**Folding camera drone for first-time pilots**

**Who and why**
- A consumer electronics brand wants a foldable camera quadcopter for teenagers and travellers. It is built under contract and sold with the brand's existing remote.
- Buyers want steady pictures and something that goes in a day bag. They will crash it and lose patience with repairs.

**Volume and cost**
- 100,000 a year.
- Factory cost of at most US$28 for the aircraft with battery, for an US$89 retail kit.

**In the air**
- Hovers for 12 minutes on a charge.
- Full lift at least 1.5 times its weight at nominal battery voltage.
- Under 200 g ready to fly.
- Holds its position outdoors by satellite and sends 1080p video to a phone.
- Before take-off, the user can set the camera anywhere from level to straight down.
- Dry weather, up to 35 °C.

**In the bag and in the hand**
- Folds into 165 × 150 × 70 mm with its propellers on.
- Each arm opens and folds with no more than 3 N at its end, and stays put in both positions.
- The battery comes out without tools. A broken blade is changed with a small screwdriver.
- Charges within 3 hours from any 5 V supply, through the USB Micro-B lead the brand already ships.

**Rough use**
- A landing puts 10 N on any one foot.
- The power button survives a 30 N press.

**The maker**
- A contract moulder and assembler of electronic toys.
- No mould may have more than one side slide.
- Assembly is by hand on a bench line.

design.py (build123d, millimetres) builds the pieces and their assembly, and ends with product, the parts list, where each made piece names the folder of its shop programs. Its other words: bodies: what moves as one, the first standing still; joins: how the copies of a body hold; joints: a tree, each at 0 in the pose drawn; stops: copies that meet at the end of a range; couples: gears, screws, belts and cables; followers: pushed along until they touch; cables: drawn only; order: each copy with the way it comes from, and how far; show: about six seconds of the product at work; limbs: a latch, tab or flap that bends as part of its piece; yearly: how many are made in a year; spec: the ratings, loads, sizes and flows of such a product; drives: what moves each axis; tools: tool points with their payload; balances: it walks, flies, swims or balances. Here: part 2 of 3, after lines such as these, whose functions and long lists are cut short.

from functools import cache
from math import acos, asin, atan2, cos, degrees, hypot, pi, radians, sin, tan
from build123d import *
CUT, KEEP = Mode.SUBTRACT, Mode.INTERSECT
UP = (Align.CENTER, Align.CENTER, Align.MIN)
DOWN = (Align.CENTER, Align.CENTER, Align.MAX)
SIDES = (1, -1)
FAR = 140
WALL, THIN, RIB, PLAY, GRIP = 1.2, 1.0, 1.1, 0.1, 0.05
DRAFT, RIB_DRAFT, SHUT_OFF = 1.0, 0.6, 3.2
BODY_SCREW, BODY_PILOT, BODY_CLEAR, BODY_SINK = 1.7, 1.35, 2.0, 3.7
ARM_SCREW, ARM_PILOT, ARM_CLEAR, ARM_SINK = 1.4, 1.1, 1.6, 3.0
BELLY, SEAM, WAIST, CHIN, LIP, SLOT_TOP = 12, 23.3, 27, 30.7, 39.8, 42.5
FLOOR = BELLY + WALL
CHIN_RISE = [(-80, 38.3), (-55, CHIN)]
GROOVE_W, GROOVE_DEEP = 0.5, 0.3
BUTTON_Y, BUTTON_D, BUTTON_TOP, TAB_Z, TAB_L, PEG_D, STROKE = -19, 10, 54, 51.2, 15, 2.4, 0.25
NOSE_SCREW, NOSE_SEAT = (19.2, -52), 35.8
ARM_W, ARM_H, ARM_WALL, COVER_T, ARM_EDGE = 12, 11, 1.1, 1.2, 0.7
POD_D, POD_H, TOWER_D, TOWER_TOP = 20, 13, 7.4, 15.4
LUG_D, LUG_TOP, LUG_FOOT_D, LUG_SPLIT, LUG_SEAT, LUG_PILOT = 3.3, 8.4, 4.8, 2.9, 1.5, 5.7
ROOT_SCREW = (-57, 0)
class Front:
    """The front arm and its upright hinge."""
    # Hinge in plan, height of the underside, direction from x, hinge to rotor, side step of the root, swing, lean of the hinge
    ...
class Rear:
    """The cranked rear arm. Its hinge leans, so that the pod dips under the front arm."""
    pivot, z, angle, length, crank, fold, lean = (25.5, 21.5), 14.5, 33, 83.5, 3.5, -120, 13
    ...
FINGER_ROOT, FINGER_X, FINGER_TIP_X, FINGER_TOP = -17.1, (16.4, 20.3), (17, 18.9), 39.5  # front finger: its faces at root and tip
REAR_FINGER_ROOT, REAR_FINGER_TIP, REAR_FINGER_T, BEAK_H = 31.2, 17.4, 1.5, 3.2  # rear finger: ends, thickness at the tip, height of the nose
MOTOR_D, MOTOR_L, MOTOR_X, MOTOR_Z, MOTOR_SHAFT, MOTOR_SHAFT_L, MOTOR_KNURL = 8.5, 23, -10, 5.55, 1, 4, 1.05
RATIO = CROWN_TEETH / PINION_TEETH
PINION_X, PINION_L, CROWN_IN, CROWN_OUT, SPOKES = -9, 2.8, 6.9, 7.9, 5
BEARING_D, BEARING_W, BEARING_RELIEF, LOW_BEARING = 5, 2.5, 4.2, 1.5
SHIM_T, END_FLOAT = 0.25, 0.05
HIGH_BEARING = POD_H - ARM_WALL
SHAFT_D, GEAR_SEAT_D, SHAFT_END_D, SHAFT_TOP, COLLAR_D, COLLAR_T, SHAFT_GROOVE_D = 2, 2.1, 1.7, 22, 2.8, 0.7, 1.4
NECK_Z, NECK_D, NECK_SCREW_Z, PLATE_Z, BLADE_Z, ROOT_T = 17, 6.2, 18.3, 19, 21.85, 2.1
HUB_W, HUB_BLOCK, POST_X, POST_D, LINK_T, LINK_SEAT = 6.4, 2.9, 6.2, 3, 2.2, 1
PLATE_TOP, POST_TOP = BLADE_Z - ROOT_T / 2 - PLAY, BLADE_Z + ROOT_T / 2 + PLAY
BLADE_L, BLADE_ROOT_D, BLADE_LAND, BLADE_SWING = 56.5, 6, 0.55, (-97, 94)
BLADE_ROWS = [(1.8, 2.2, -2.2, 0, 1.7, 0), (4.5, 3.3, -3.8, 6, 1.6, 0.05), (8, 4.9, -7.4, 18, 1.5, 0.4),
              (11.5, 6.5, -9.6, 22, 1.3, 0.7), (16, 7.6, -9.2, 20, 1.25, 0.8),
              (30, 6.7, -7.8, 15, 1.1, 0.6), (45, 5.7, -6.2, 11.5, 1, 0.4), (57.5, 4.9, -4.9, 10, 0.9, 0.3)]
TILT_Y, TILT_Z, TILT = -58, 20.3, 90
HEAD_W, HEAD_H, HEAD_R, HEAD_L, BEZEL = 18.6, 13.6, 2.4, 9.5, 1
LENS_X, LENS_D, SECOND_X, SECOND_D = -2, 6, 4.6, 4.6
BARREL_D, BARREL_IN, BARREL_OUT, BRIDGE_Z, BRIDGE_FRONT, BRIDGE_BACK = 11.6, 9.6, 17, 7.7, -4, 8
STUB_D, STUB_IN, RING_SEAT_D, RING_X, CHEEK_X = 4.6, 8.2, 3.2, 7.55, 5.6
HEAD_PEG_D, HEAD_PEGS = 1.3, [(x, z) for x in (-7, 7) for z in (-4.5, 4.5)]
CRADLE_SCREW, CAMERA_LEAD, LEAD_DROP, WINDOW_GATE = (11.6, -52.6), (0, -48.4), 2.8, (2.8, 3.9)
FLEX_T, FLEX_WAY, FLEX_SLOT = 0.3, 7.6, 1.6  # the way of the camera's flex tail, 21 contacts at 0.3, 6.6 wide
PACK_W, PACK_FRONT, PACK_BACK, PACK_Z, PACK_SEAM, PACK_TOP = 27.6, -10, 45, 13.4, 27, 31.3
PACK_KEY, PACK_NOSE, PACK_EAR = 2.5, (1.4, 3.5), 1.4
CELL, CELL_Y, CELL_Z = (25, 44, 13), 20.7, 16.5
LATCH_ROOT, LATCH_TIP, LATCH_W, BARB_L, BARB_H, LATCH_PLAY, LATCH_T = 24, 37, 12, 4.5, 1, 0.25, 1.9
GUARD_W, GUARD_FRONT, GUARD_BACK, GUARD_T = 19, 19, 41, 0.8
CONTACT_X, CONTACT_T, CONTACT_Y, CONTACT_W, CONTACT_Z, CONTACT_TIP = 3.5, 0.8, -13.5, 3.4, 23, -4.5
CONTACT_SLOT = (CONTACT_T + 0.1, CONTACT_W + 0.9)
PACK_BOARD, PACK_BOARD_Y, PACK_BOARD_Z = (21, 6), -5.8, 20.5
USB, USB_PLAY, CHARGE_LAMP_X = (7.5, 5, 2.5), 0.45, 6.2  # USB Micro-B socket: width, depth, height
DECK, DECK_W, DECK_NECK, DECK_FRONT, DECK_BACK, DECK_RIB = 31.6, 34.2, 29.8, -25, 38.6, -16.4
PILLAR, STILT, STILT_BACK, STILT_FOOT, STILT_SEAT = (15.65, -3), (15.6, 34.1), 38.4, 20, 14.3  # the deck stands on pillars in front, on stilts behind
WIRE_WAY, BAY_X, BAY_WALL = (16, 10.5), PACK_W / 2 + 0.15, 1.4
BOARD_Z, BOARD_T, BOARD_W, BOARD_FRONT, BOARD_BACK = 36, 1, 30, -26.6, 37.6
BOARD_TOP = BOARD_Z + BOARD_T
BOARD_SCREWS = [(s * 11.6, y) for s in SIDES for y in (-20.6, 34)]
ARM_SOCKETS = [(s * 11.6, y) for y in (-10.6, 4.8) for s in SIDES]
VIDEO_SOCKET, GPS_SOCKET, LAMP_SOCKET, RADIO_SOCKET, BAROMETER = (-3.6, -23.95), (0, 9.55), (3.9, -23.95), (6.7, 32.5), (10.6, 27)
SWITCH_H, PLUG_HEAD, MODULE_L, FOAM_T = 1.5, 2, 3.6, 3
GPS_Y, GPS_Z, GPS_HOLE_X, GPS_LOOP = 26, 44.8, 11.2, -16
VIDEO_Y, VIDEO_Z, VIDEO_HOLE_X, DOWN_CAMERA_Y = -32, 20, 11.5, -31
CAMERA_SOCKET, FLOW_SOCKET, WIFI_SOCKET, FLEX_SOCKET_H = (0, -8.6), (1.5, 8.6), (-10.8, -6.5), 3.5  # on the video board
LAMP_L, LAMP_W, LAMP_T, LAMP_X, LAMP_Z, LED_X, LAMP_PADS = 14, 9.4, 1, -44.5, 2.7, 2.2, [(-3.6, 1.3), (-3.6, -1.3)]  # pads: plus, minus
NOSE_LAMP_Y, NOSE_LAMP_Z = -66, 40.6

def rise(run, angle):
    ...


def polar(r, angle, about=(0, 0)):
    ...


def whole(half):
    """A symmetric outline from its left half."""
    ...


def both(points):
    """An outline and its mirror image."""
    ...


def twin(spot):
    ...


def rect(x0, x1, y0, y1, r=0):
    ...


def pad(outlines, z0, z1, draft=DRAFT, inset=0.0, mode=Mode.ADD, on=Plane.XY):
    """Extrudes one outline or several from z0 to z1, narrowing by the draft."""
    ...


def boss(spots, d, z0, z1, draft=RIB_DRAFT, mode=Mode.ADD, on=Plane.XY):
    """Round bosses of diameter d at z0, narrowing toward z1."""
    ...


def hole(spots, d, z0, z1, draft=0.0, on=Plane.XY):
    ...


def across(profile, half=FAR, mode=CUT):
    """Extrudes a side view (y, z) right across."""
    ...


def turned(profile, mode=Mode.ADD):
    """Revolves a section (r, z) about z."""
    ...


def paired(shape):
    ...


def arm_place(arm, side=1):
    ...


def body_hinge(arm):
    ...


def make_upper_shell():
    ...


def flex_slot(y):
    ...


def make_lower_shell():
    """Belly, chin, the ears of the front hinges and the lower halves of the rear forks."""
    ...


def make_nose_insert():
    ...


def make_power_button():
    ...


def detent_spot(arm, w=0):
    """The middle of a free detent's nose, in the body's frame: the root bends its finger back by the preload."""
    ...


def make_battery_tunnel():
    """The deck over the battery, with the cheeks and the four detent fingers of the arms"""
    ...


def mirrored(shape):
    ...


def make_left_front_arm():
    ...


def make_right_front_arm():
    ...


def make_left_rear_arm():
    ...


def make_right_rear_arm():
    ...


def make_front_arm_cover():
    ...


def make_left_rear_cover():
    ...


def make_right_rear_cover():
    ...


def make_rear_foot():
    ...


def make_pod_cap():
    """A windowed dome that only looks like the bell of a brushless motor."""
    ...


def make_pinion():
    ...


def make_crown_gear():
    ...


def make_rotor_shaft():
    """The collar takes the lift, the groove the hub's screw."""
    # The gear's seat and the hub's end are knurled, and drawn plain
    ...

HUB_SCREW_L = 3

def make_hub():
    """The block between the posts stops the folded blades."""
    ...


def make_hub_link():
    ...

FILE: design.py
def blade_stations():
    """Sections at even steps: x, then the leading edge, the middle and the trailing edge as (y, z), and the thickness."""
    def row(x):
        a, b = next((a, b) for a, b in zip(BLADE_ROWS, BLADE_ROWS[1:]) if x <= b[0] + 1e-6)
        return [u + (v - u) * (x - a[0]) / (b[0] - a[0]) for u, v in zip(a, b)]
    first, last, count = BLADE_ROWS[0][0], BLADE_ROWS[-1][0], 21
    for k in range(count):
        x, lead, trail, pitch, thick, camber = row(first + (last - first) * k / (count - 1))
        slope, middle = tan(radians(pitch)), (lead + trail) / 2
        yield x, (lead, lead * slope), (middle, middle * slope + camber), (trail, trail * slope), thick


def blade_section(x, lead, middle, trail, thick):
    at = lambda p, up: (x, p[0], p[1] + up / 2)
    return Face(Wire([Edge.make_three_point_arc(at(lead, BLADE_LAND), at(middle, thick), at(trail, BLADE_LAND)),
                      Edge.make_line(at(trail, BLADE_LAND), at(trail, -BLADE_LAND)),
                      Edge.make_spline([Vector(at(trail, -BLADE_LAND)), Vector(at(middle, -thick)), Vector(at(lead, -BLADE_LAND))],
                                       parameters=[0, 1, 2]), Edge.make_line(at(lead, -BLADE_LAND), at(lead, BLADE_LAND))]))


@cache
def make_anticlockwise_blade():
    with BuildPart() as part:
        loft([blade_section(*station) for station in blade_stations()])
        tip = BLADE_ROWS[-1][1] + 0.2
        pad([(0, -14), (BLADE_L - 5, -14), (BLADE_L - 5, -tip - 1.2), (BLADE_L - 0.4, -tip + 0.2, 2.5), (BLADE_L + 0.3, 0, 10),
             (BLADE_L - 0.4, tip - 0.2, 2.5), (BLADE_L - 5, tip + 1.2), (BLADE_L - 5, 14), (0, 14)], -8, 8, 0, mode=KEEP)
        with BuildSketch(Plane.XY.offset(-ROOT_T / 2)):
            with Locations((1.1, 0)):
                SlotCenterToCenter(2.2, BLADE_ROOT_D)
        extrude(amount=ROOT_T)
        hole([(0, 0)], POST_D + 0.2, -2, 2)
    return part.part


def make_clockwise_blade():
    return mirrored(make_anticlockwise_blade())


# ---------------------------------------------------------------- Camera; on FACE, z runs toward the nose

FACE = Plane.XZ
HEAD = rect(-HEAD_W / 2, HEAD_W / 2, -HEAD_H / 2, HEAD_H / 2, HEAD_R)
WINDOW_SEAT = HEAD_L - THIN - 0.2
MODULE_SEAT = WINDOW_SEAT - THIN


def stub_seats():
    """Seats for the cradle's stubs and their O-rings, half in each half of the head"""
    with BuildPart() as part:
        for s in SIDES:
            boss([(0, 0)], STUB_D + 2 * PLAY, s * (RING_X - 0.7), s * HEAD_W, 0, on=Plane.YZ)
    return part.part


def make_camera_front():
    with BuildPart() as part:
        pad(HEAD, 0, HEAD_L, on=FACE)
        fillet(part.faces().sort_by(Axis.Y)[0].edges(), 0.4)
        pad(HEAD, -1, MODULE_SEAT, inset=ARM_WALL, mode=CUT, on=FACE)
        pad(HEAD, WINDOW_SEAT, HEAD_L, 0, BEZEL + 0.3, CUT, FACE)
        pad(both(rect(CHEEK_X, HEAD_W / 2 - 0.6, -HEAD_H / 2 + 0.9, HEAD_H / 2 - 0.9)), MODULE_SEAT + 0.2, 0, RIB_DRAFT, on=FACE)
        add(stub_seats(), mode=CUT)
        pad(rect(4, 6, HEAD_H / 2 - 0.6, BRIDGE_Z + 0.03), 0, -BRIDGE_FRONT, RIB_DRAFT, on=FACE)  # the level stop
        hole(HEAD_PEGS, HEAD_PEG_D + PLAY, 0, 3, on=FACE)
        hole([(LENS_X, 0)], LENS_D + 0.1, 0, HEAD_L, on=FACE)
        hole([(SECOND_X, 0), WINDOW_GATE], 1.9, 0, HEAD_L, on=FACE)  # room for the gate marks of lens and window
    return part.part


def head_back(wall=0.0):
    with BuildPart() as part:
        pad(HEAD, 2 * wall, -HEAD_H, inset=wall - rise(2 * wall, DRAFT), on=FACE)
        with BuildPart(mode=Mode.PRIVATE) as drum:
            boss([(0, 0)], HEAD_H - 2 * wall - 0.1, -HEAD_W, HEAD_W, 0, on=Plane.YZ)
        add(drum.part, mode=KEEP)
    return part.part


def make_camera_back():
    with BuildPart() as part:
        add(head_back())
        add(head_back(ARM_WALL), mode=CUT)
        with BuildPart():  # cheeks that carry the pegs and the seats of the stubs
            pad(both(rect(CHEEK_X, HEAD_W, -HEAD_H, HEAD_H)), -HEAD_H, 0, RIB_DRAFT, on=FACE)
            add(head_back(0.5), mode=KEEP)
        add(stub_seats(), mode=CUT)
        boss(HEAD_PEGS, HEAD_PEG_D, -0.5, 2.4, 0, on=FACE)
        pad(rect(-6, -4, -5.5, -4), -4.2, -BRIDGE_Z, RIB_DRAFT, on=FACE)  # the stop for looking straight down
        pad(flex_slot(-LEAD_DROP), -3, -HEAD_H, 0, mode=CUT, on=FACE)  # low, so that the lead clears the bridge at full tilt
    return part.part


def make_camera_window():
    with BuildPart() as part:
        pad(HEAD, 0, THIN, 0, BEZEL + 0.4)
        for x, d in ((LENS_X, LENS_D), (SECOND_X, SECOND_D)):
            hole([(x, 0)], d + 0.1, 0, THIN)
            hole([(x, 0)], d + 0.7, THIN + 0.05, THIN - 0.3, 45)
    return part.part


def make_second_lens():
    """A dummy: there is no sensor behind it."""
    r = SECOND_D / 2
    with BuildPart() as part:
        turned([(0, 0), (r, 0), (r, 1.2), (r - 0.4, 1.2), (r - 0.6, 1), (0.8, 1.3, 3), (0, 1.3)])
    return part.part


def barrel_hollow():
    return rect(BARREL_IN + 1.3, BARREL_OUT - 1.4, -2.8, BARREL_D / 2 - 1.3)


def make_camera_cradle():
    """Two barrels under a bridge; the head turns on their stubs."""
    top, r = CHIN - TILT_Z, BARREL_D / 2
    with BuildPart() as side:
        boss([(0, 0)], BARREL_D, BARREL_IN, BARREL_OUT, 0, on=Plane.YZ)
        pad([(0, r), (BRIDGE_BACK, r - 0.2), (BRIDGE_BACK, 0), polar(r, -48), (0, 0)], BARREL_IN, BARREL_OUT, 0, on=Plane.YZ)
        pad(rect(BARREL_IN - 1, BARREL_IN + 4.2, r - 1, top - 0.5), 0, -BRIDGE_BACK, RIB_DRAFT, on=FACE)
        taper = rise(HEAD_L, DRAFT)
        pad([(BARREL_IN + taper, -HEAD_L), (BARREL_IN, 0), (BARREL_IN + taper, HEAD_L),
             (BARREL_OUT - taper, HEAD_L), (BARREL_OUT, 0), (BARREL_OUT - taper, -HEAD_L)], -top, top, 0, mode=KEEP)
        with BuildPart(mode=CUT):  # the seam round the barrel's end
            pad(rect(-r - 1, 0, -r - 1, r + 1), BARREL_OUT - 1.3, BARREL_OUT - 1.3 + GROOVE_W, 0, on=Plane.YZ)
            hole([(0, 0)], BARREL_D - 2 * GROOVE_DEEP, BARREL_IN, BARREL_OUT, on=Plane.YZ)
        pad(barrel_hollow(), -BRIDGE_BACK - 1, 3.2, mode=CUT, on=FACE)
        boss([(0, 0)], STUB_D, STUB_IN, BARREL_IN + 0.5, 0, on=Plane.YZ)
        boss([(0, 0)], RING_SEAT_D, RING_X - 0.6, STUB_IN, 0, on=Plane.YZ)
    with BuildPart() as part:
        bridge = rect(-BARREL_IN - 4.4, BARREL_IN + 4.4, BRIDGE_Z, top)
        pad(bridge, 0, -BRIDGE_FRONT, RIB_DRAFT, on=FACE)
        pad(bridge, 0, -BRIDGE_BACK, RIB_DRAFT, on=FACE)
        add(paired(side.part))
        pad(rect(-FLEX_WAY / 2, FLEX_WAY / 2, 0, top + 2), -BRIDGE_BACK - 1, -0.5, mode=CUT, on=FACE)  # the way of the camera's lead
        hole(twin((CRADLE_SCREW[0], CRADLE_SCREW[1] - TILT_Y)), BODY_PILOT, top + 1, r - 2)
    return part.part


# ---------------------------------------------------------------- Battery pack and boards

# The nose tapers, so that it finds the mouth; the ears at the tail are the fingers' grip
PACK = whole([(PACK_W / 2 - PACK_NOSE[0], PACK_FRONT, 1.6), (PACK_W / 2, PACK_FRONT + PACK_NOSE[1], 4), (PACK_W / 2, PACK_BACK, 1.6)])
PACK_EARS = both(rect(PACK_W / 2 - 2, PACK_W / 2 + PACK_EAR, PACK_BACK - 1.5, PACK_BACK))
GUARD = rect(-GUARD_W / 2, GUARD_W / 2, GUARD_FRONT, GUARD_BACK, 1.5)
USB_FRONT, USB_Z = PACK_BOARD_Y - PACK_BOARD[1] / 2, PACK_BOARD_Z - USB[2] / 2


def pack_tub(wall=0.0):
    """The outside of the tray, with a ramp under its nose and the two bevels that key it; with a wall, the room inside it."""
    half, bevel, ramp = PACK_W / 2, PACK_Z + wall * 1.4, PACK_Z + wall * 1.1
    with BuildPart() as part:
        pad(PACK, PACK_SEAM, PACK_Z + wall, RIB_DRAFT, wall)
        pad(both([(half - PACK_KEY - 2, bevel - 2), (half + 1, bevel + PACK_KEY + 1), (half + 1, bevel - 2)]), -FAR, FAR, 0, mode=CUT, on=Plane.XZ)
        across([(PACK_FRONT, ramp + PACK_NOSE[0]), (PACK_FRONT + 2 * PACK_NOSE[1], ramp - PACK_NOSE[0]), (PACK_FRONT, ramp - PACK_NOSE[0])])
    return part.part


def charge_openings():
    """The port for a USB Micro-B plug, and the hole that shows the charge lamp."""
    with BuildPart() as part:
        port = rect(-USB[0] / 2, USB[0] / 2, USB_Z - USB[2] / 2, USB_Z + USB[2] / 2, 0.4)
        pad(port, -USB_FRONT, -PACK_FRONT + 1, -DRAFT, -USB_PLAY, on=Plane.XZ)
        boss([(CHARGE_LAMP_X, USB_Z + 0.5)], 1.4, -PACK_FRONT + 1, -USB_FRONT, DRAFT, on=Plane.XZ)
    return part.part


def make_pack_tray():
    floor, half, guard, board = PACK_Z + THIN, LATCH_W / 2, CELL_Z - GUARD_T, PACK_BOARD[0] / 2 + GRIP
    with BuildPart() as ribs:
        # The cell lies on two ribs and on the guard, which closes the latch's pocket and stops the latch
        pad(both(rect(7.5, 8.5, 0, GUARD_FRONT - PLAY)), floor, CELL_Z, 0)
        pad(both(rect(7.5, 8.5, 0, GUARD_BACK)), floor, guard, 0)
        pad([rect(-8, 8, y, y + WALL) for y in (LATCH_ROOT - WALL, LATCH_TIP + THIN + 0.5)], floor, guard, 0)
        across([(LATCH_ROOT - 10, floor), (LATCH_ROOT, floor), (LATCH_ROOT, PACK_Z + LATCH_T), (LATCH_ROOT - 4, PACK_Z + LATCH_T)], 8, Mode.ADD)
        # The board lies on two ribs, between two stops that put its socket in line with the blades
        pad(both(rect(8, 9.1, PACK_FRONT + 0.6, PACK_BOARD_Y + PACK_BOARD[1] / 2)), floor, PACK_BOARD_Z, RIB_DRAFT)
        pad(both(rect(board - 0.05, PACK_W / 2, PACK_BOARD_Y + 1, PACK_BOARD_Y + 2)), floor, PACK_BOARD_Z + BOARD_T, RIB_DRAFT)
        add(pack_tub(THIN / 2), mode=KEEP)
    with BuildPart() as part:
        add(pack_tub())
        pad(PACK_EARS, PACK_SEAM, PACK_Z + PACK_KEY + 1, RIB_DRAFT)
        add(pack_tub(THIN), mode=CUT)
        add(ribs.part)
        # A wall backs the socket and shields the cell
        pad(rect(-6.5, 6.5, PACK_BOARD_Y + PACK_BOARD[1] / 2 + GRIP, CELL_Y - CELL[1] / 2 - GRIP), floor, PACK_SEAM + 1, RIB_DRAFT)
        pad(whole([(half, LATCH_TIP), (half, LATCH_ROOT), (half + THIN, LATCH_ROOT), (half + THIN, LATCH_TIP + THIN)]),
            PACK_Z - 1, floor + 0.5, 0, mode=CUT)
        across([(LATCH_TIP, floor), (LATCH_TIP, PACK_Z - BARB_H), (LATCH_TIP - 1.8, PACK_Z - BARB_H),
                (LATCH_TIP - BARB_L, PACK_Z), (LATCH_ROOT, PACK_Z), (LATCH_ROOT, PACK_Z + LATCH_T)], half, Mode.ADD)
        pad(both(rect(CONTACT_X - 0.9, CONTACT_X + 0.9, PACK_FRONT - 1, PACK_FRONT + 2)), PACK_SEAM + 1, CONTACT_Z - 0.5, mode=CUT)
        add(charge_openings(), mode=CUT)
    return part.part


def make_pack_lid():
    with BuildPart() as part:
        pad(PACK, PACK_SEAM, PACK_TOP)
        fillet(part.faces().sort_by(Axis.Z)[-1].edges(), 0.8)
        pad(PACK_EARS, PACK_SEAM, PACK_TOP - 1)
        pad(PACK, PACK_SEAM, PACK_TOP - THIN, inset=THIN + PLAY, mode=CUT)
        for y, way, end in ((PACK_FRONT, 1, 10.5), (PACK_BACK, -1, 12.4)):  # tongues that locate the lid for welding
            pad(both(rect(7, end, y + way * 0.6, y + way * 2.1)), PACK_TOP - 0.6, PACK_SEAM, RIB_DRAFT)
            pad(both(rect(7.1, end - 0.1, y + way * (THIN + GRIP), y + way * 2)), PACK_SEAM, PACK_SEAM - 1, 0)
    return part.part


def make_cell_guard():
    """Lies between the latch and the pouch."""
    with BuildPart() as part:
        pad(GUARD, 0, GUARD_T, 0)
    return part.part


def contact_outline():
    """In the flat: x runs aft from the solder tab, y is the height. The shoulder under the board sets the blade's height."""
    half, tip = CONTACT_W / 2, CONTACT_TIP - CONTACT_Y
    return [(-half, CONTACT_Z, 0.5), (tip, CONTACT_Z, 1.2), (tip, CONTACT_Z + CONTACT_W, 1.2), (half + 0.9, CONTACT_Z + CONTACT_W, 0.6),
            (half + 0.9, BOARD_Z, 0.3), (half, BOARD_Z, 0.2), (half, BOARD_TOP + 0.8, 0.6), (-half, BOARD_TOP + 0.8, 0.6)]


def make_contact_blade():
    with BuildPart() as part:
        pad(contact_outline(), 0, CONTACT_T, 0)
    return part.part


def socket_pins(spot):
    """Pins 1 to 4 of a JST EH header, 2.5 apart: motor plus and minus, lamp plus and minus."""
    side = 1 if spot[0] > 0 else -1
    return [(spot[0] + side * 0.3, spot[1] + side * (3.75 - 2.5 * k)) for k in range(4)]


def signal_pins(spot, poles):
    """The pins of a JST SH header from pin 1 on, 1.0 apart."""
    return [(spot[0] + (poles - 1) / 2 - k, spot[1]) for k in range(poles)]


def make_main_board():
    with BuildPart() as part:
        pad(rect(-BOARD_W / 2, BOARD_W / 2, BOARD_FRONT, BOARD_BACK, 2), 0, BOARD_T, 0)
        hole(BOARD_SCREWS, BODY_CLEAR, 0, BOARD_T)
        hole([pin for spot in ARM_SOCKETS for pin in socket_pins(spot)], 0.95, 0, BOARD_T)
        with BuildSketch():
            with Locations(*twin((CONTACT_X, CONTACT_Y))):
                SlotOverall(CONTACT_SLOT[1], CONTACT_SLOT[0], rotation=90)
        extrude(amount=BOARD_T, mode=CUT)
    return part.part


def make_lamp_board():
    with BuildPart() as part:
        pad(rect(-LAMP_L / 2, LAMP_L / 2, -LAMP_W / 2, LAMP_W / 2, 0.5), 0, LAMP_T, 0)
        hole(LAMP_PADS, 0.7, 0, LAMP_T)
    return part.part


FOAM = rect(-3.2, 3.2, -3.2, 3.2, 0.8)


def make_barometer_foam():
    """Open-celled: it lets the pressure through and keeps wind and light off the sensor."""
    with BuildPart() as part:
        pad(FOAM, 0, FOAM_T, 0)
    return part.part


# ---------------------------------------------------------------- Bought parts

def block(x, y, z0, z1, at=(0, 0), mode=Mode.ADD):
    with Locations((*at, z0)):
        Box(x, y, z1 - z0, align=UP, mode=mode)


def make_screw(d, length):
    """Pan head, cross recess, thread-forming."""
    r, head = 0.95 * d, 0.83 * d
    with BuildPart() as part:
        turned([(0, -length), (0.15, -length), (d / 2, 0.8 * d - length), (d / 2, 0), (r, 0), (r, 0.58 * head), (0.7 * r, head), (0, head)])
        for x, y in ((d, 0.3), (0.3, d)):
            block(x, y, head / 2, head, mode=CUT)
    return part.part


def make_ring(bore, d, width):
    with BuildPart() as part:
        Cylinder(d / 2, width, align=UP)
        Cylinder(bore / 2, width, align=UP, mode=CUT)
    return part.part


def make_motor():
    with BuildPart() as part:
        Cylinder(MOTOR_D / 2, MOTOR_L, align=DOWN)
        fillet(part.faces().sort_by(Axis.Z)[-1].edges(), 0.4)
        hole([(0, 0)], MOTOR_SHAFT + 0.04, 0, -MOTOR_L + 1.5)
        hole([(0, 0)], 6.5, -2, -MOTOR_L + 3)
    return part.part


def make_motor_rotor():
    with BuildPart() as part:
        boss([(0, 0)], MOTOR_SHAFT, -MOTOR_L + 1.6, MOTOR_SHAFT_L, 0)
        boss([(0, 0)], MOTOR_KNURL, PINION_X - MOTOR_X + 0.2, PINION_X - MOTOR_X + PINION_L - 0.2, 0)  # over the knurl's crests
        boss([(0, 0)], 6.2, -2.05, -MOTOR_L + 3.05, 0)
    return part.part


def make_o_ring(bore, cord):
    with BuildPart() as part:
        Torus((bore + cord) / 2, cord / 2)
    return part.part


def make_camera_module():
    """The lens looks along +z from the seat of the body."""
    with BuildPart() as part:
        block(7, 7, -MODULE_L, 0)
        turned([(0, 0), (LENS_D / 2, 0), (LENS_D / 2, 1.2), (2.4, 1.2), (2.4, 1.9), (1.9, 1.9), (1.6, 1.5), (0.7, 1.8, 3), (0, 1.8)])
    return part.part


def make_down_camera():
    with BuildPart() as part:
        block(8, 8, -MODULE_L, 0)
        boss([(0, 0)], LENS_D, 0, THIN, 0)
    return part.part


def make_video_board():
    """On its top: the shield, an upright flex socket for each camera, and a U.FL socket."""
    with BuildPart() as part:
        block(28, 20, 0, BOARD_T)
        block(16, 13, BOARD_T, 3.2)
        for at, flex in ((CAMERA_SOCKET, 6.7), (FLOW_SOCKET, 4.3)):
            block(flex + 2, 2.4, BOARD_T, BOARD_T + FLEX_SOCKET_H, at)
            block(flex, FLEX_T + PLAY, BOARD_T + 1, BOARD_T + FLEX_SOCKET_H, at, CUT)
        with Locations((*WIFI_SOCKET, BOARD_T)):
            add(make_antenna_socket())
        hole(twin((VIDEO_HOLE_X, 0)), BODY_CLEAR, 0, BOARD_T)
    return part.part


def make_satellite_module():
    with BuildPart() as part:
        block(27, 22, 0, BOARD_T)
        pad(rect(-9, 9, -9, 9, 2), BOARD_T, BOARD_T + 4, 0)
        block(13, 13, -2.2, 0)
        hole(twin((GPS_HOLE_X, 0)), BODY_CLEAR, 0, BOARD_T)
    return part.part


def make_box(x, y, z):
    with BuildPart() as part:
        block(x, y, 0, z)
    return part.part


def make_cell():
    with BuildPart() as part:
        Box(*CELL, align=UP)
        fillet(part.edges().filter_by(Axis.Y), 2)
    return part.part


def make_pack_socket():
    with BuildPart() as part:
        block(12, 6, 0, 6.2)
        for x in (CONTACT_X, -CONTACT_X):
            block(CONTACT_T, 5.4, 1.3, 5.2, (x, -0.4), CUT)
            pad(rect(x - CONTACT_T / 2 - 0.6, x + CONTACT_T / 2 + 0.6, 0.7, 5.8), 3, 1.9, 30, mode=CUT, on=Plane.XZ)  # funnels
    return part.part


def make_charge_socket():
    """USB Micro-B, with its mouth toward -y."""
    with BuildPart() as part:
        block(USB[0], USB[1], -USB[2], 0, (0, USB[1] / 2))
        block(6.9, 3.6, -USB[2] + 0.3, -0.35, (0, 1.8), CUT)
        block(5, 2.8, -1.2, -0.6, (0, 2.3))
    return part.part


def make_socket(length, width, height):
    """A shrouded header with a keyway; its pins run along y."""
    with BuildPart() as part:
        block(width, length, 0, height)
        block(width - 1, length - 1, 1.5, height, mode=CUT)
        block(1, 1.4, 1.5, height, (width / 2 - 0.3, 0), CUT)
    return part.part


def make_plug(length, width, height):
    with BuildPart() as part:
        block(width - 1 + GRIP, length - 1, 1.5, height)
        block(0.6, 1.3, 2, height, (width / 2 - 0.3, 0))
        block(width - 0.2, length - 0.2, height, height + PLUG_HEAD)
    return part.part


def make_antenna_socket():
    """Hirose U.FL."""
    with BuildPart() as part:
        block(2.6, 2.6, 0, 0.35)
        boss([(0, 0)], 2, 0.35, 1.25, 0)
    return part.part


def make_antenna_plug():
    with BuildPart() as part:
        boss([(0, 0)], 2.6, 0.35, 2.4, 0)
        block(1.3, 3, 1.3, 2.4, (0, -1.5))
        hole([(0, 0)], 2, 0.35, 1.25)
    return part.part


def make_switch():
    with BuildPart() as part:
        block(2.9, 3.9, 0, SWITCH_H - 0.4)
        hole([(0, 0)], 1.84, 0.3, SWITCH_H)
    return part.part


def make_switch_plunger():
    with BuildPart() as part:
        boss([(0, 0)], 1.8, 0.3 + STROKE, SWITCH_H, 0)
    return part.part

EH4, SH6, SH5, SH2 = (12.5, 3.8, 6), (8, 2.9, 4.25), (7, 2.9, 4.25), (4, 2.9, 4.25)  # JST headers: length, width, height


# ---------------------------------------------------------------- Places

# Name, arm, side, turning sense seen from above, and the angle at which its propeller stands
ARMS = [("left front", Front, 1, -1, 47), ("right front", Front, -1, 1, -48),
        ("left rear", Rear, 1, 1, -53), ("right rear", Rear, -1, -1, 54)]
PODS = [arm_place(arm, side) for _, arm, side, _, _ in ARMS]
HUBS = [Location(pod.position, (0, 0, row[4])) for pod, row in zip(PODS, ARMS)]
BLADES = [[hub * Rot(0, 0, turn) * Pos(POST_X, 0, BLADE_Z) for turn in (0, 180)] for hub in HUBS]
OUTWARD = Location(Plane((0, 0, 0), (0, 0, 1), (1, 0, 0)))
MOTORS = [pod * Pos(MOTOR_X, 0, MOTOR_Z) * OUTWARD for pod in PODS]
HINGES = [Plane((side * at.X, at.Y, at.Z), z_dir=(side * up.X, up.Y, up.Z))
          for _, arm, side, _, _ in ARMS for at, up in [(body_hinge(arm).origin, body_hinge(arm).z_dir)]]
FLIP = Rot(180, 0, 0)
CAMERA = Pos(0, TILT_Y, TILT_Z)
FORWARD = Location(FACE)
LAMPS = [pod * Pos(LAMP_X, 0, LAMP_Z + LAMP_T) * FLIP for pod in PODS] + [Pos(0, NOSE_LAMP_Y + LAMP_T / 2, NOSE_LAMP_Z) * FORWARD]
POWER_SOCKETS = [Pos(*at, BOARD_TOP) * Rot(0, 0, 0 if at[0] > 0 else 180) for at in ARM_SOCKETS]
SIGNAL_SOCKETS = [Pos(*at, BOARD_TOP) * Rot(0, 0, 90) for at in (GPS_SOCKET, VIDEO_SOCKET, LAMP_SOCKET)]
INNER_SCREWS = {"cradle": [Pos(*at, CHIN + WALL * 1.05) for at in twin(CRADLE_SCREW)],
                "video": [Pos(*at, VIDEO_Z + BOARD_T) for at in twin((VIDEO_HOLE_X, VIDEO_Y))],
                "nose": [Pos(*at, NOSE_SEAT) * FLIP for at in twin(NOSE_SCREW)], "board": [Pos(*at, BOARD_TOP) for at in BOARD_SCREWS],
                "satellite": [Pos(*at, GPS_Z) * FLIP for at in twin((GPS_HOLE_X, GPS_Y))]}
ANTENNA_PLUGS = [Pos(*RADIO_SOCKET, BOARD_TOP), Pos(0, VIDEO_Y, VIDEO_Z + BOARD_T) * Pos(*WIFI_SOCKET)]
ANTENNA = (24, 4.5, 0.3)
CHIN_SLOPE = degrees(atan2(CHIN_RISE[0][1] - CHIN, CHIN_RISE[1][0] - CHIN_RISE[0][0]))
ANTENNAS = [Pos(0, -41, FLOOR), Pos(0, CHIN_RISE[1][0], CHIN + WALL * 1.05) * Rot(-CHIN_SLOPE, 0, 0) * Pos(0, -4.5, 0)]

if __name__ == "__main__":
    cover, foot, cap, lamp, contact = make_front_arm_cover(), make_rear_foot(), make_pod_cap(), make_lamp_board(), make_contact_blade()
    motor, rotor, pinion, crown, shaft = make_motor(), make_motor_rotor(), make_pinion(), make_crown_gear(), make_rotor_shaft()
    hub, link, clockwise, anticlockwise = make_hub(), make_hub_link(), make_clockwise_blade(), make_anticlockwise_blade()
    outer, inner, shim = make_ring(3.7, BEARING_D, BEARING_W), make_ring(SHAFT_D, 3.6, BEARING_W), make_ring(SHAFT_D + PLAY, 3, SHIM_T)
    socket, plug, antenna, o_ring = make_socket(*EH4), make_plug(*EH4), make_box(*ANTENNA), make_o_ring(3, 1)
    antenna_plug = make_antenna_plug()
    front_screw, rear_screw, short_screw = (make_screw(BODY_SCREW, length) for length in (10, 8, 5))
    stilt_screw, arm_screw, hub_screw = (make_screw(ARM_SCREW, length) for length in (10, 5, HUB_SCREW_L))
    assembly = Compound(children=[
        Location() * make_lower_shell(),  # Lower shell-1
        Location() * make_upper_shell(),  # Upper shell-1
        Location() * make_battery_tunnel(),  # Battery tunnel-1
        Location() * make_nose_insert(),  # Nose insert-1
        Pos(0, BUTTON_Y, 0) * make_power_button(),  # Power button-1
        PODS[0] * make_left_front_arm(),  # Left front arm-1
        PODS[1] * make_right_front_arm(),  # Right front arm-1
        PODS[2] * make_left_rear_arm(),  # Left rear arm-1
        PODS[3] * make_right_rear_arm(),  # Right rear arm-1
        *[pod * cover for pod in PODS[:2]],  # Front arm cover
        PODS[2] * make_left_rear_cover(),  # Left rear cover-1
        PODS[3] * make_right_rear_cover(),  # Right rear cover-1
        *[pod * foot for pod in PODS[2:]],  # Rear foot
        *[pod * cap for pod in PODS],  # Pod cap
        *[place * motor for place, row in zip(MOTORS, ARMS) if row[3] < 0],  # Clockwise motor
        *[place * rotor for place, row in zip(MOTORS, ARMS) if row[3] < 0],  # Clockwise motor rotor
        *[place * motor for place, row in zip(MOTORS, ARMS) if row[3] > 0],  # Anticlockwise motor
        *[place * rotor for place, row in zip(MOTORS, ARMS) if row[3] > 0],  # Anticlockwise motor rotor
        *[pod * Pos(PINION_X, 0, MOTOR_Z) * OUTWARD * pinion for pod in PODS],  # Pinion
        *[pod * crown for pod in PODS],  # Crown gear
        *[pod * shaft for pod in PODS],  # Rotor shaft
        *[pod * Pos(0, 0, z) * outer for pod in PODS for z in (LOW_BEARING, HIGH_BEARING)],  # Bearing outer ring
        *[pod * Pos(0, 0, z) * inner for pod in PODS for z in (LOW_BEARING, HIGH_BEARING)],  # Bearing inner ring
        *[pod * Pos(0, 0, LOW_BEARING + BEARING_W) * shim for pod in PODS],  # Thrust washer
        *[place * hub for place in HUBS],  # Hub
        *[place * Pos(0, 0, POST_TOP) * link for place in HUBS],  # Hub link
        *[place * clockwise for pair, row in zip(BLADES, ARMS) if row[3] < 0 for place in pair],  # Clockwise blade
        *[place * anticlockwise for pair, row in zip(BLADES, ARMS) if row[3] > 0 for place in pair],  # Anticlockwise blade
        *[place * Pos(s * POST_X, 0, POST_TOP + LINK_SEAT) * arm_screw for place in HUBS for s in SIDES],  # Blade screw
        *[place * Pos(0, SHAFT_GROOVE_D / 2 + HUB_SCREW_L, NECK_SCREW_Z) * Rot(-90, 0, 0) * hub_screw for place in HUBS],  # Hub screw
        *[pod * Pos(*spot, LUG_SEAT) * FLIP * arm_screw for pod, row in zip(PODS, ARMS) for spot in row[1].screws],  # Arm screw
        *[place * lamp for place in LAMPS],  # Lamp board
        CAMERA * make_camera_cradle(),  # Camera cradle-1
        CAMERA * make_camera_front(),  # Camera front-1
        CAMERA * make_camera_back(),  # Camera back-1
        CAMERA * FORWARD * Pos(0, 0, WINDOW_SEAT) * make_camera_window(),  # Camera window-1
        CAMERA * FORWARD * Pos(SECOND_X, 0, WINDOW_SEAT) * make_second_lens(),  # Second lens-1
        CAMERA * FORWARD * Pos(LENS_X, 0, MODULE_SEAT) * make_camera_module(),  # Camera module-1
        *[CAMERA * Pos(s * RING_X, 0, 0) * OUTWARD * o_ring for s in SIDES],  # Friction ring
        Pos(0, DOWN_CAMERA_Y, FLOOR) * FLIP * make_down_camera(),  # Downward camera-1
        Pos(0, VIDEO_Y, VIDEO_Z) * make_video_board(),  # Video board-1
        *[place * antenna for place in ANTENNAS],  # Antenna
        Pos(0, GPS_Y, GPS_Z) * make_satellite_module(),  # Satellite module-1
        Pos(0, 0, BOARD_Z) * make_main_board(),  # Main board-1
        *[Pos(s * CONTACT_X - CONTACT_T / 2, CONTACT_Y, 0) * Location(Plane.YZ) * contact for s in SIDES],  # Contact blade
        *[place * socket for place in POWER_SOCKETS],  # Arm socket
        *[place * plug for place in POWER_SOCKETS],  # Arm plug
        SIGNAL_SOCKETS[0] * make_socket(*SH6),  # Satellite socket-1
        SIGNAL_SOCKETS[0] * make_plug(*SH6),  # Satellite plug-1
        SIGNAL_SOCKETS[1] * make_socket(*SH5),  # Video socket-1
        SIGNAL_SOCKETS[1] * make_plug(*SH5),  # Video plug-1
        SIGNAL_SOCKETS[2] * make_socket(*SH2),  # Lamp socket-1
        SIGNAL_SOCKETS[2] * make_plug(*SH2),  # Lamp plug-1
        Pos(*RADIO_SOCKET, BOARD_TOP) * make_antenna_socket(),  # Antenna socket-1
        *[place * antenna_plug for place in ANTENNA_PLUGS],  # Antenna plug
        Pos(0, BUTTON_Y, BOARD_TOP) * Rot(0, 0, 90) * make_switch(),  # Power switch-1
        Pos(0, BUTTON_Y, BOARD_TOP) * make_switch_plunger(),  # Switch plunger-1
        Pos(*BAROMETER, BOARD_TOP) * make_barometer_foam(),  # Barometer foam-1
        Location() * make_pack_tray(),  # Pack tray-1
        Location() * make_pack_lid(),  # Pack lid-1
        Pos(0, CELL_Y, CELL_Z) * make_cell(),  # Battery cell-1
        Pos(0, 0, CELL_Z - GUARD_T) * make_cell_guard(),  # Cell guard-1
        Pos(0, PACK_BOARD_Y, PACK_BOARD_Z) * make_box(*PACK_BOARD, BOARD_T),  # Protection board-1
        Pos(0, USB_FRONT, PACK_BOARD_Z) * make_charge_socket(),  # Charge socket-1
        Pos(0, PACK_BOARD_Y, PACK_BOARD_Z + BOARD_T) * make_pack_socket(),  # Pack socket-1
        *[Pos(*at, DECK + WALL) * arm_screw for at in twin(PILLAR)],  # Tunnel screw
        *[Pos(*at, STILT_SEAT) * FLIP * stilt_screw for at in twin(STILT)],  # Stilt screw
        *[Pos(*at, Front.seat) * FLIP * front_screw for at in twin(Front.pivot)],  # Front shell screw
        *[Pos(*at, Rear.seat) * FLIP * rear_screw for at in twin(Rear.pivot)],  # Rear shell screw
        *[place * short_screw for places in INNER_SCREWS.values() for place in places],  # Inner screw
    ])


# ---------------------------------------------------------------- Product

GREY, BLACK = "#d3d4d6 plastic", "black plastic"
ABOVE, BELOW, AHEAD, BEHIND = [0, 0, 1], [0, 0, -1], [0, -1, 0], [0, 1, 0]


def spot(place, *point):
    return [round(v, 3) for v in (place * Pos(*point)).position]


def way(place, *direction):
    return [round(v, 4) for v in (place * Pos(*direction)).position - place.position]


def made(name, material, finish):
    return {name: {"folder": name.lower().replace(" ", "_"), "material": material, "finish": finish}}


def bought(name, what, finish, material, grams):
    return {name: {"bought": what, "finish": finish, "material": material, "grams": grams}}


def put(copies, source=None, travel=20):
    return {"put": copies.split(", ") if isinstance(copies, str) else copies, **({"from": source, "travel": travel} if source else {})}


def inner_screws(job):
    first = sum(len(places) for places in list(INNER_SCREWS.values())[:list(INNER_SCREWS).index(job)])
    return [f"Inner screw-{first + k + 1}" for k in range(len(INNER_SCREWS[job]))]


# The motors are sold in two hands, seen from the shaft's end, and a rotor turns as its motor is named: the colours of the plus and minus leads
HANDS = {-1: ("Clockwise", "red", "blue"), 1: ("Anticlockwise", "white", "black")}
MOTOR = "coreless brushed DC motor 8523, {}, plus lead {}, minus {}, 3.7 V 2.2 A, 3 A peak, 0.3 ohm, 50000 rpm, knurled 1 mm shaft, with capacitor"
BEARING, SWITCH = "ball bearing MR52ZZ 2 x 5 x 2.5", "tactile switch 2.9 x 3.9 x 1.5, 1.6 N, sprung"
pieces = {name: entry for group in [
    *[made(name, "ABS", GREY) for name in ("Lower shell", "Upper shell", "Battery tunnel", "Power button", "Left front arm",
                                           "Right front arm", "Left rear arm", "Right rear arm", "Front arm cover",
                                           "Left rear cover", "Right rear cover", "Camera cradle",
                                           "Camera front", "Camera back", "Pack tray", "Pack lid")],
    made("Nose insert", "PC", "#101114 plastic"), made("Camera window", "PC", "#0c0c0e plastic"),
    made("Second lens", "PC", "#27354d plastic"),
    made("Rear foot", "TPE", "black rubber"), made("Pod cap", "ABS", "#a2a3a5 paint"),
    made("Pinion", "PA6", "white plastic"), made("Crown gear", "acetal (POM)", "white plastic"),
    made("Rotor shaft", "stainless steel 304", "stainless steel"), made("Hub", "PA6", BLACK), made("Hub link", "PA6", BLACK),
    made("Clockwise blade", "PA6", "#626466 plastic"), made("Anticlockwise blade", "PA6", "#626466 plastic"),
    made("Main board", "FR4", "green"), made("Lamp board", "FR4", "white"), made("Contact blade", "brass C260", "brass"),
    made("Barometer foam", "foam", "black foam"), made("Cell guard", "PC", BLACK),
    *[bought(f"{hand} {half}", MOTOR.format(hand.lower(), plus, minus), finish, "steel", grams)
      for hand, plus, minus in HANDS.values() for half, finish, grams in (("motor", "nickel steel", 4.4), ("motor rotor", "steel", 1.2))],
    bought("Bearing outer ring", BEARING, "steel", "steel", 0.12), bought("Bearing inner ring", BEARING, "steel", "steel", 0.07),
    bought("Thrust washer", "shim washer 2.1 x 3 x 0.25, picked to suit", "steel", "steel", 0.006),
    bought("Camera module", "camera module 1080p with lens and 21-way flex tail, 3.3 V 0.3 W", "#1d3f86 plastic", "glass", 0.8),
    bought("Downward camera", "optical flow camera module with 13-way flex tail, 3.3 V 0.1 W", BLACK, "glass", 0.6),
    bought("Video board", "Wi-Fi video transmitter module with two camera flex sockets, U.FL socket and serial port, 3.7 V 1 W", "#1f4f9a plastic", "FR4", 3),
    bought("Antenna", "self-adhesive film antenna 2.4 GHz, 24 x 4.5", BLACK, "PET", 0.15),
    bought("Satellite module", "GPS and compass module with 18 x 18 ceramic patch, 3 V 0.12 W", "#c9a98a plastic", "ceramic", 7.5),
    bought("Battery cell", "lithium-ion pouch cell 3.7 V 1.4 Ah 15C with thermistor", "aluminium", "aluminium", 31),
    bought("Protection board", "1S protection board 15 A with thermistor input, charge lamp and 4.2 V 0.7 A switching charger that draws at most 0.5 A at 5 V", "#1d6b3a plastic", "FR4", 0.7),
    bought("Charge socket", "USB Micro-B socket, 5 V", "steel", "steel", 0.25),
    bought("Pack socket", "2-pole blade battery socket 15 A", BLACK, "PA6", 0.8),
    bought("Arm socket", "JST B4B-EH-A header, 4 poles, 3 A", "white plastic", "PA6", 0.3),
    bought("Arm plug", "JST EHR-4 plug, 4 poles, 3 A", "white plastic", "PA6", 0.2),
    *[bought(f"{job} {half}", f"JST SH {kind}, {poles} poles", "#e8dfc8 plastic", "PA6", 0.1)
      for job, poles in (("Satellite", 6), ("Video", 5), ("Lamp", 2)) for half, kind in (("socket", "header"), ("plug", "plug"))],
    bought("Antenna socket", "U.FL coaxial socket", "brass", "brass", 0.02),
    bought("Antenna plug", "U.FL coaxial plug", "brass", "brass", 0.05),
    bought("Power switch", SWITCH, "steel", "steel", 0.05), bought("Switch plunger", SWITCH, BLACK, "PA6", 0.01),
    {"Friction ring": {"bought": "ORING 3x1"}},
    {"Front shell screw": {"bought": "TAPPING 1.7x10"}, "Rear shell screw": {"bought": "TAPPING 1.7x8"},
     "Inner screw": {"bought": "TAPPING 1.7x5"}, "Arm screw": {"bought": "TAPPING 1.4x5"}, "Tunnel screw": {"bought": "TAPPING 1.4x5"},
     "Blade screw": {"bought": "TAPPING 1.4x5", "finish": "blackened steel"}, "Hub screw": {"bought": "TAPPING 1.4x3"},
     "Stilt screw": {"bought": "TAPPING 1.4x10"}},
] for name, entry in group.items()}

bodies = {"body": ["Lower shell-1"], "plunger": ["Switch plunger-1"],
          "pack": ["Pack tray-1", "Pack lid-1", "Battery cell-1", "Cell guard-1", "Protection board-1", "Pack socket-1", "Charge socket-1"],
          "camera": ["Camera front-1", "Camera back-1", "Camera window-1", "Second lens-1", "Camera module-1"]}
joins = [["Power button-1", "Upper shell-1", "glue"], ["Camera front-1", "Camera back-1", "glue"],
         ["Camera window-1", "Camera front-1", "glue"], ["Second lens-1", "Camera front-1", "glue"],
         ["Camera module-1", "Camera front-1", "glue"], ["Downward camera-1", "Lower shell-1", "glue"],
         ["Antenna-1", "Lower shell-1", "glue"], ["Antenna-2", "Lower shell-1", "glue"],
         ["Lamp board-5", "Lower shell-1", "glue"], ["Barometer foam-1", "Main board-1", "glue"],
         ["Power switch-1", "Main board-1", "solder"],
         ["Contact blade-1", "Main board-1", "solder"], ["Contact blade-2", "Main board-1", "solder"],
         ["Pack lid-1", "Pack tray-1", "weld"], ["Battery cell-1", "Pack tray-1", "glue"],
         ["Cell guard-1", "Pack tray-1", "glue"], ["Protection board-1", "Pack tray-1", "glue"],
         ["Pack socket-1", "Protection board-1", "solder"], ["Charge socket-1", "Protection board-1", "solder"],
         ["Antenna plug-2", "Video board-1", "press"]]
CONNECTORS = [(f"Arm socket-{n}", f"Arm plug-{n}") for n in range(1, 5)]
CONNECTORS += [(f"{job} socket-1", f"{job} plug-1") for job in ("Satellite", "Video", "Lamp", "Antenna")]
joins += [pair for header, housing in CONNECTORS for pair in ([header, "Main board-1", "solder"], [housing, header, "press"])]
joints = [{"name": "camera tilt", "type": "hinge", "on": "body", "moves": "camera", "at": [0, TILT_Y, TILT_Z],
           "axis": [1, 0, 0], "range": [0, TILT], "holds_by": ["Friction ring-1", "Camera front-1"]},
          {"name": "switch", "type": "slide", "on": "body", "moves": "plunger",
           "at": [0, BUTTON_Y, BOARD_TOP], "axis": ABOVE, "range": [-STROKE, 0]},
          {"name": "pack", "type": "slide", "on": "body", "moves": "pack", "at": [0, PACK_BACK, PACK_SEAM], "axis": BEHIND,
           "range": [-LATCH_PLAY, 52], "comes_out": True, "lifted": True, "after": {"latch": 5}, "holds_by": ["latch", "Lower shell-1"]}]
stops = [{"joint": "camera tilt", "at": 0, "between": ["Camera front-1", "Camera cradle-1"]},
         {"joint": "camera tilt", "at": TILT, "between": ["Camera back-1", "Camera cradle-1"]},
         {"joint": "pack", "at": -LATCH_PLAY, "between": ["Pack lid-1", "Battery tunnel-1"]}]
limbs = [{"name": "button", "of": "Power button-1", "box": [[-6, -6, BOARD_TOP], [6, TAB_L - 3.5, BUTTON_TOP + 1]],
          "at": [0, BUTTON_Y + TAB_L - 3.5, TAB_Z + THIN / 2], "axis": [1, 0, 0], "range": [0, 1.2]},
         {"name": "latch", "of": "Pack tray-1",
          "box": [[-LATCH_W / 2 - 0.5, LATCH_ROOT + 0.2, BELLY], [LATCH_W / 2 + 0.5, LATCH_TIP + 0.5, CELL_Z - GUARD_T - 0.2]],
          "at": [0, LATCH_ROOT + 0.2, PACK_Z + THIN / 2], "axis": [1, 0, 0], "range": [0, 5]}]
followers = [{"joint": "switch", "between": ["Switch plunger-1", "button"], "toward": 1}]
couples, drives, arm_steps, folded, tucked = [], [], [], {}, {}

for k, (name, arm, side, sense, angle) in enumerate(ARMS):
    n, pod = k + 1, PODS[k]
    shell, floor = f"{name.capitalize()} arm-1", f"Front arm cover-{n}" if arm is Front else f"{name.capitalize()} cover-1"
    first = sum(len(row[1].screws) for row in ARMS[:k])
    screws = [f"Arm screw-{first + j + 1}" for j in range(len(arm.screws))]
    feet, hand = [f"Rear foot-{n - 2}"] if arm is Rear else [], HANDS[sense][0]
    can, armature = f"{hand} motor-{k // 2 + 1}", f"{hand} motor rotor-{k // 2 + 1}"
    low, high = ([f"Bearing outer ring-{j}", f"Bearing inner ring-{j}"] for j in (2 * n - 1, 2 * n))
    blades = [f"{hand} blade-{2 * (k // 2) + j}" for j in (1, 2)]
    blade_screws = [f"Blade screw-{2 * k + j}" for j in (1, 2)]
    bodies[f"{name} arm"] = [shell, floor, *feet, *screws, low[0], high[0], f"Pod cap-{n}", can, f"Lamp board-{n}"]
    bodies[f"{name} rotor"] = [f"Rotor shaft-{n}", f"Crown gear-{n}", f"Thrust washer-{n}", low[1],
                               high[1], f"Hub-{n}", f"Hub link-{n}", f"Hub screw-{n}", *blade_screws]
    bodies[f"{name} motor"] = [armature, f"Pinion-{n}"]
    joins += [[f"Pinion-{n}", armature, "press"], [can, shell, "glue"], [f"Crown gear-{n}", f"Rotor shaft-{n}", "press"],
              [f"Hub-{n}", f"Rotor shaft-{n}", "press"], [f"Pod cap-{n}", shell, "glue"],
              [high[0], shell, "press"], [low[0], floor, "press"], *[[foot, floor, "glue"] for foot in feet]]
    # A preloaded finger holds the arm at each end of its swing, and presses the root against its post
    hinge, sign = HINGES[k], side if arm.fold > 0 else -side
    joints += [{"name": f"{name} fold", "type": "hinge", "on": "body", "moves": f"{name} arm", "at": list(hinge.origin),
                "axis": list(hinge.z_dir * sign), "range": [0, abs(arm.fold)], "holds_by": [f"{name} detent", shell], "lifted": True},
               {"name": f"{name} rotor", "type": "hinge", "on": f"{name} arm",
                "moves": f"{name} rotor", "at": spot(pod, 0, 0, POD_H), "axis": [0, 0, sense]},
               {"name": f"{name} motor", "type": "hinge", "on": f"{name} arm", "moves": f"{name} motor",
                "at": spot(pod, MOTOR_X, 0, MOTOR_Z), "axis": way(pod, sense, 0, 0)}]
    for j, (blade, place) in enumerate(zip(blades, BLADES[k]), 1):  # the blades swing freely, and spinning holds them out
        bodies[f"{name} blade {j}"] = [blade]
        joints.append({"name": f"{name} blade {j}", "type": "hinge", "on": f"{name} rotor", "moves": f"{name} blade {j}",
                       "at": spot(place, 0, 0, 0), "axis": ABOVE, "range": sorted(sense * end for end in BLADE_SWING), "holds_by": "load"})
    stops += [{"joint": f"{name} fold", "at": 0, "between": [shell, "Lower shell-1"]},
              {"joint": f"{name} fold", "at": abs(arm.fold), "between": [shell, "Battery tunnel-1" if arm is Front else "Lower shell-1"]}]
    nose = detent_spot(arm)
    if arm is Front:
        box = [[side * 16, nose.Y - 2.5, WAIST], [side * 21, FINGER_ROOT - 0.2, FINGER_TOP + 0.2]]
        root, bend = [side * sum(FINGER_X) / 2, FINGER_ROOT - 0.2, (DECK + FINGER_TOP) / 2], 3.9
    else:
        box = [[side * (BAY_X - 0.2), REAR_FINGER_TIP - 0.3, STILT_FOOT - 0.2], [side * 22.5, REAR_FINGER_ROOT - 0.2, DECK + 0.1]]
        root, bend = [side * (BAY_X + DECK_W / 2) / 2, REAR_FINGER_ROOT - 0.2, (STILT_FOOT + DECK) / 2], 6.6
    limbs.append({"name": f"{name} detent", "of": "Battery tunnel-1",
                  "box": [list(map(min, *box)), list(map(max, *box))], "at": root, "axis": [0, 0, -side], "range": [0, bend]})
    followers.append({"joint": f"{name} detent", "between": [f"{name} detent", shell], "toward": -1})
    couples.append({"follows": f"{name} motor", "drive": f"{name} rotor", "ratio": RATIO, "between": [f"Pinion-{n}", f"Crown gear-{n}"]})
    # Hover takes 6400 rpm, 3.9 mN m and 1.7 A, and leaves 1.3 W of heat in the motor.
    # At 3.7 V the blades' drag holds the rotor to 8500 rpm, 6.8 mN m and 2.9 A: 0.7 N, and 1.7 times the weight from the four
    drives.append({"joint": f"{name} rotor", "by": [can, armature], "rated": 0.005, "peak": 0.007, "speed": 51000})
    arm_steps.append({"group": f"{name} arm", "steps": [
        put(shell), put(high, BELOW),
        {"group": f"{name} spindle",
         "steps": [put(f"Rotor shaft-{n}"), put(f"Crown gear-{n}", BELOW, 12), put(f"Thrust washer-{n}", BELOW, 5)]},
        put(f"@{name} spindle", BELOW, 25),
        {"group": f"{name} motor", "steps": [put([can, armature]), put(f"Pinion-{n}", way(pod, 1, 0, 0), 6)]},
        put(f"@{name} motor", BELOW), put(f"Lamp board-{n}", BELOW),
        {"group": f"{name} cover", "steps": [put(floor), put(low, ABOVE, 6)]},
        put(f"@{name} cover", BELOW), put(screws, BELOW, 10), put(f"Pod cap-{n}", ABOVE, 12),
        {"group": f"{name} propeller",
         "steps": [put(f"Hub-{n}"), put(blades, ABOVE, 8), put(f"Hub link-{n}", ABOVE, 6), put(blade_screws, ABOVE, 6)]},
        put(f"@{name} propeller", ABOVE, 10),  # the shaft stands on an anvil, so no force passes the bearings or the teeth
        put(f"Hub screw-{n}", way(HUBS[k], 0, 1, 0), 5), *[put(foot, BELOW, 5) for foot in feet]]})
    # For folding, both blades are laid back beside the arm
    turn = (pod.orientation.Z + side * arm.tuck + 90 - angle + 180) % 360 - 180
    tucked[name] = {f"{name} rotor": round(sense * turn, 1), f"{name} blade 1": -85, f"{name} blade 2": 85}
    folded[f"{name} fold"] = abs(arm.fold)

for joint in joints:  # the rear arms fold first
    if joint["name"].endswith("fold"):
        hand, end = joint["name"].split()[:2]
        joint["after"] = {**tucked[f"{hand} front"], **tucked[f"{hand} rear"],
                          **({f"{hand} rear fold": folded[f"{hand} rear fold"]} if end == "front" else {})}

order = [
    put("Lower shell-1"),
    {"group": "camera", "steps": [
        put("Camera cradle-1"), put("Friction ring-1", [-1, 0, 0], 3), put("Friction ring-2", [1, 0, 0], 3), put("Camera back-1", BEHIND),
        {"group": "camera face", "steps": [put("Camera front-1"), put("Camera module-1", BEHIND), put("Camera window-1", AHEAD, 5),
                                           put("Second lens-1", AHEAD, 5)]}, put("@camera face", AHEAD)]},
    put("@camera", BELOW, 25), put(inner_screws("cradle"), ABOVE), put("Downward camera-1, Antenna-1, Antenna-2", ABOVE, 32),
    put("Video board-1", ABOVE, 25), put(inner_screws("video"), ABOVE, 28), put("Antenna plug-2", ABOVE, 25),
    put("Lamp board-5, Nose insert-1", ABOVE, 12),
    # The lower shell lies in a nest that also carries the four pods, until the body is closed
    *arm_steps, *[put(f"@{row[0]} arm", ABOVE, 45) for row in reversed(ARMS)],
    put("Battery tunnel-1", ABOVE, 35), put("Tunnel screw-1, Tunnel screw-2", ABOVE), put("Stilt screw-1, Stilt screw-2", BELOW),
    {"group": "main board", "steps": [put("Main board-1"), put([header for header, _ in CONNECTORS], ABOVE, 8),
                                      put("Power switch-1, Switch plunger-1", ABOVE, 8),
                                      put("Contact blade-1, Contact blade-2", BELOW, 8), put("Barometer foam-1", ABOVE, 8)]},
    put("@main board", ABOVE, 30), put(inner_screws("board"), ABOVE),
    put([housing for _, housing in CONNECTORS if housing != "Satellite plug-1"], ABOVE, 10),
    {"group": "top", "steps": [put("Upper shell-1"), put("Power button-1", BELOW, 35),
                               put("Satellite module-1", BELOW, 30), put(inner_screws("satellite"), BELOW, 30)]},
    put("Satellite plug-1", ABOVE, 10),  # on its long lead, with the top held over the body
    put("@top", ABOVE, 35), put(["Front shell screw-1", "Front shell screw-2", *inner_screws("nose")], BELOW, 32),
    put("Rear shell screw-1, Rear shell screw-2", BELOW),
    {"group": "pack", "steps": [
        put("Pack tray-1"), put("Cell guard-1", ABOVE), put("Battery cell-1", ABOVE),
        {"group": "pack board", "steps": [put("Protection board-1"), put("Pack socket-1", ABOVE, 8), put("Charge socket-1", BELOW, 8)]},
        put("@pack board", ABOVE), put("Pack lid-1", ABOVE, 10)]},
    put("@pack", BEHIND, 58)]


def wire(d, colour, *corners):
    """A lead along (body, point) corners, each rounded to four diameters or as far as its neighbours leave room."""
    points = [Vector(point) for _, point in corners]
    legs = [b - a for a, b in zip(points, points[1:])]
    through = [(corners[0][0], points[0], legs[0])]
    for k, (into, out) in enumerate(zip(legs, legs[1:]), 1):
        room = min(into.length * (0.9 if k == 1 else 0.5), out.length * (0.9 if k == len(legs) - 1 else 0.5))
        run = min(room, max(1, rise(4 * d, into.get_angle(out) / 2)))
        ends = [(corners[k][0], points[k] + leg.normalized() * way * run, leg) for leg, way in ((into, -1), (out, 1))]
        through += ends[(ends[0][1] - through[-1][1]).length < 0.5 and k > 1:]
    through.append((corners[-1][0], points[-1], legs[-1]))
    return {"d": d, "finish": f"{colour} plastic",
            "through": [[body, [round(v, 2) for v in point], [round(v, 3) for v in leg.normalized()]] for body, point, leg in through]}


def in_body(*points, side=1):
    return [("body", (side * x, y, z)) for x, y, z in points]


def arm_lead(k, pole):
    """Poles 0 and 1 feed the motor, 2 and 3 the lamp: along the channel, round the back of the hinge post and up to the plug."""
    name, arm, side, sense, _ = ARMS[k]
    on_arm = lambda *points: [(f"{name} arm", spot(PODS[k], x, side * y, z)) for x, y, z in points]
    s, lamp, (px, py) = SIDES[pole % 2], pole // 2, arm.pivot
    pin_x, pin_y = socket_pins(ARM_SOCKETS[k])[pole]
    rank = pole if side < 0 else 3 - pole  # counted from the front of the plug
    if lamp:
        x, y, _ = (PODS[k].inverse() * LAMPS[k] * Pos(*LAMP_PADS[pole - 2])).position  # the board lies face down in every arm
        y, s = side * y, 1 if side * y > 0 else -1
        corners = on_arm((x, y, LAMP_Z + LAMP_T), (x, y, 6.4), (ROOT_SCREW[0] + 3, s * 2.9, 5.4), (ROOT_SCREW[0] - 3, s * 2.9, 4.6))
    else:
        corners = on_arm((MOTOR_X - MOTOR_L, s * 1.6, MOTOR_Z + 1), (LAMP_X + 6, s * 1.6, MOTOR_Z + 1),
                         (LAMP_X - 6, s * 2.5, 8), (ROOT_SCREW[0] - 3, s * 2.8, 6))
    if arm is Front:
        lane, z = arm.shoulder_r + 0.7 + 0.8 * lamp, 2.2 + SIDES[rank % 2] * 0.45
        x, top = 13.8 - rank, PLUG_TOP + 3.4 + 0.9 * rank
        corners += on_arm((-68, lane - 1.7, z), (-arm.length + 5, lane - 0.9, z))
        corners += in_body((*polar(lane * 1.04, 76, arm.pivot), arm.z + z), (x, py + lane, arm.z + z), (x, py + lane, top), side=side)
    else:
        x, y, z, top = WIRE_WAY[0], WIRE_WAY[1] - 1.5 + rank, Rear.ear + 0.45 + 0.8 * rank, PLUG_TOP + 3.4
        corners += on_arm((-68, 0.2 + s * (0.4 + 1.6 * lamp), z - arm.z + 0.2), (-arm.length + 10, 0.9, z - arm.z))
        corners += in_body((*polar(5.3, 110, arm.pivot), z), (px - 5, py + 2.4, z), (x, py + 1.2, z), side=side)
        # A loop behind the bay's wall pays out the 10 mm that folding draws round the post
        loop, crest = 0.6 + rank, 27 - 0.8 * rank
        corners += in_body((x, loop, z), (x, loop, crest), (x, y, crest + 1.5), (x, y, top), side=side)
    corners += in_body((pin_x, pin_y, top), (pin_x, pin_y, PLUG_TOP))
    return wire(0.5 if lamp else 0.8, (*HANDS[sense][1:], "yellow", "grey")[pole], *corners)


# Rails: VBAT, 3.7 V 15 A from the cell through its protection board and the contact blades;
# +3V0, 3 V 0.3 A from the main board's regulator. The button's switch only starts it, with under 1 mA, and the controller holds it on.
# Motors, 1.7 A each in hover, on VBAT: a low-side transistor with a 3 A diode and a shunt for each, J1 to J4, poles 1 (plus) and 2, by two leads of 0.8.
# The controller reads each shunt, holds the motor to 3 A, and cuts it within 20 ms when the rotor is blocked.
# Lamps, 18 mA each on VBAT: one common transistor, J1 to J4, poles 3 (plus) and 4, and J7 for the nose, by two leads of 0.5.
# Satellite receiver and compass, 40 mA on +3V0: serial port and I2C at J5.
# Video board, 0.4 A on VBAT, enabled by +3V0: J6, with a serial line each way; the flow readings and the app's commands come back on pole 5.
# Both cameras plug into it, each by a flex tail that is drawn as one lead
# Gyro, accelerometer and barometer sit on the main board. Radio: J8, by coaxial cable to the chin.
# The cell's thermistor goes to the protection board. The pack is taken out and charged from any USB Micro-B lead, by the charger on that board.
# The button and the controller stop the motors
PLUG_TOP, SIGNAL_TOP, VIDEO_TOP = BOARD_TOP + EH4[2] + PLUG_HEAD, BOARD_TOP + SH5[2] + PLUG_HEAD, VIDEO_Z + BOARD_T
POLES = ("red", "black", "yellow", "green", "white", "blue")
cables = [arm_lead(k, pole) for k in range(len(ARMS)) for pole in range(4)]
for colour, (x, y) in zip(POLES, signal_pins(GPS_SOCKET, 6)):  # the loop lets the top lift 50 mm with the plug in
    cables.append(wire(0.5, colour, *in_body((x, y, SIGNAL_TOP), (x, y, 45.6), (x, GPS_LOOP, 45.6), (x, GPS_LOOP, 49.4),
                                             (x, GPS_Y - 10, 49.4), (x, GPS_Y - 10, GPS_Z + BOARD_T))))
for colour, (x, y) in zip(POLES, signal_pins(VIDEO_SOCKET, 5)):
    cables.append(wire(0.6, colour, *in_body((x, y, SIGNAL_TOP), (x, y, 46.4), (x, y - 6, 46.4),
                                             (x, y - 6, 29), (x - 1, y, 26), (x - 1, y, VIDEO_TOP))))
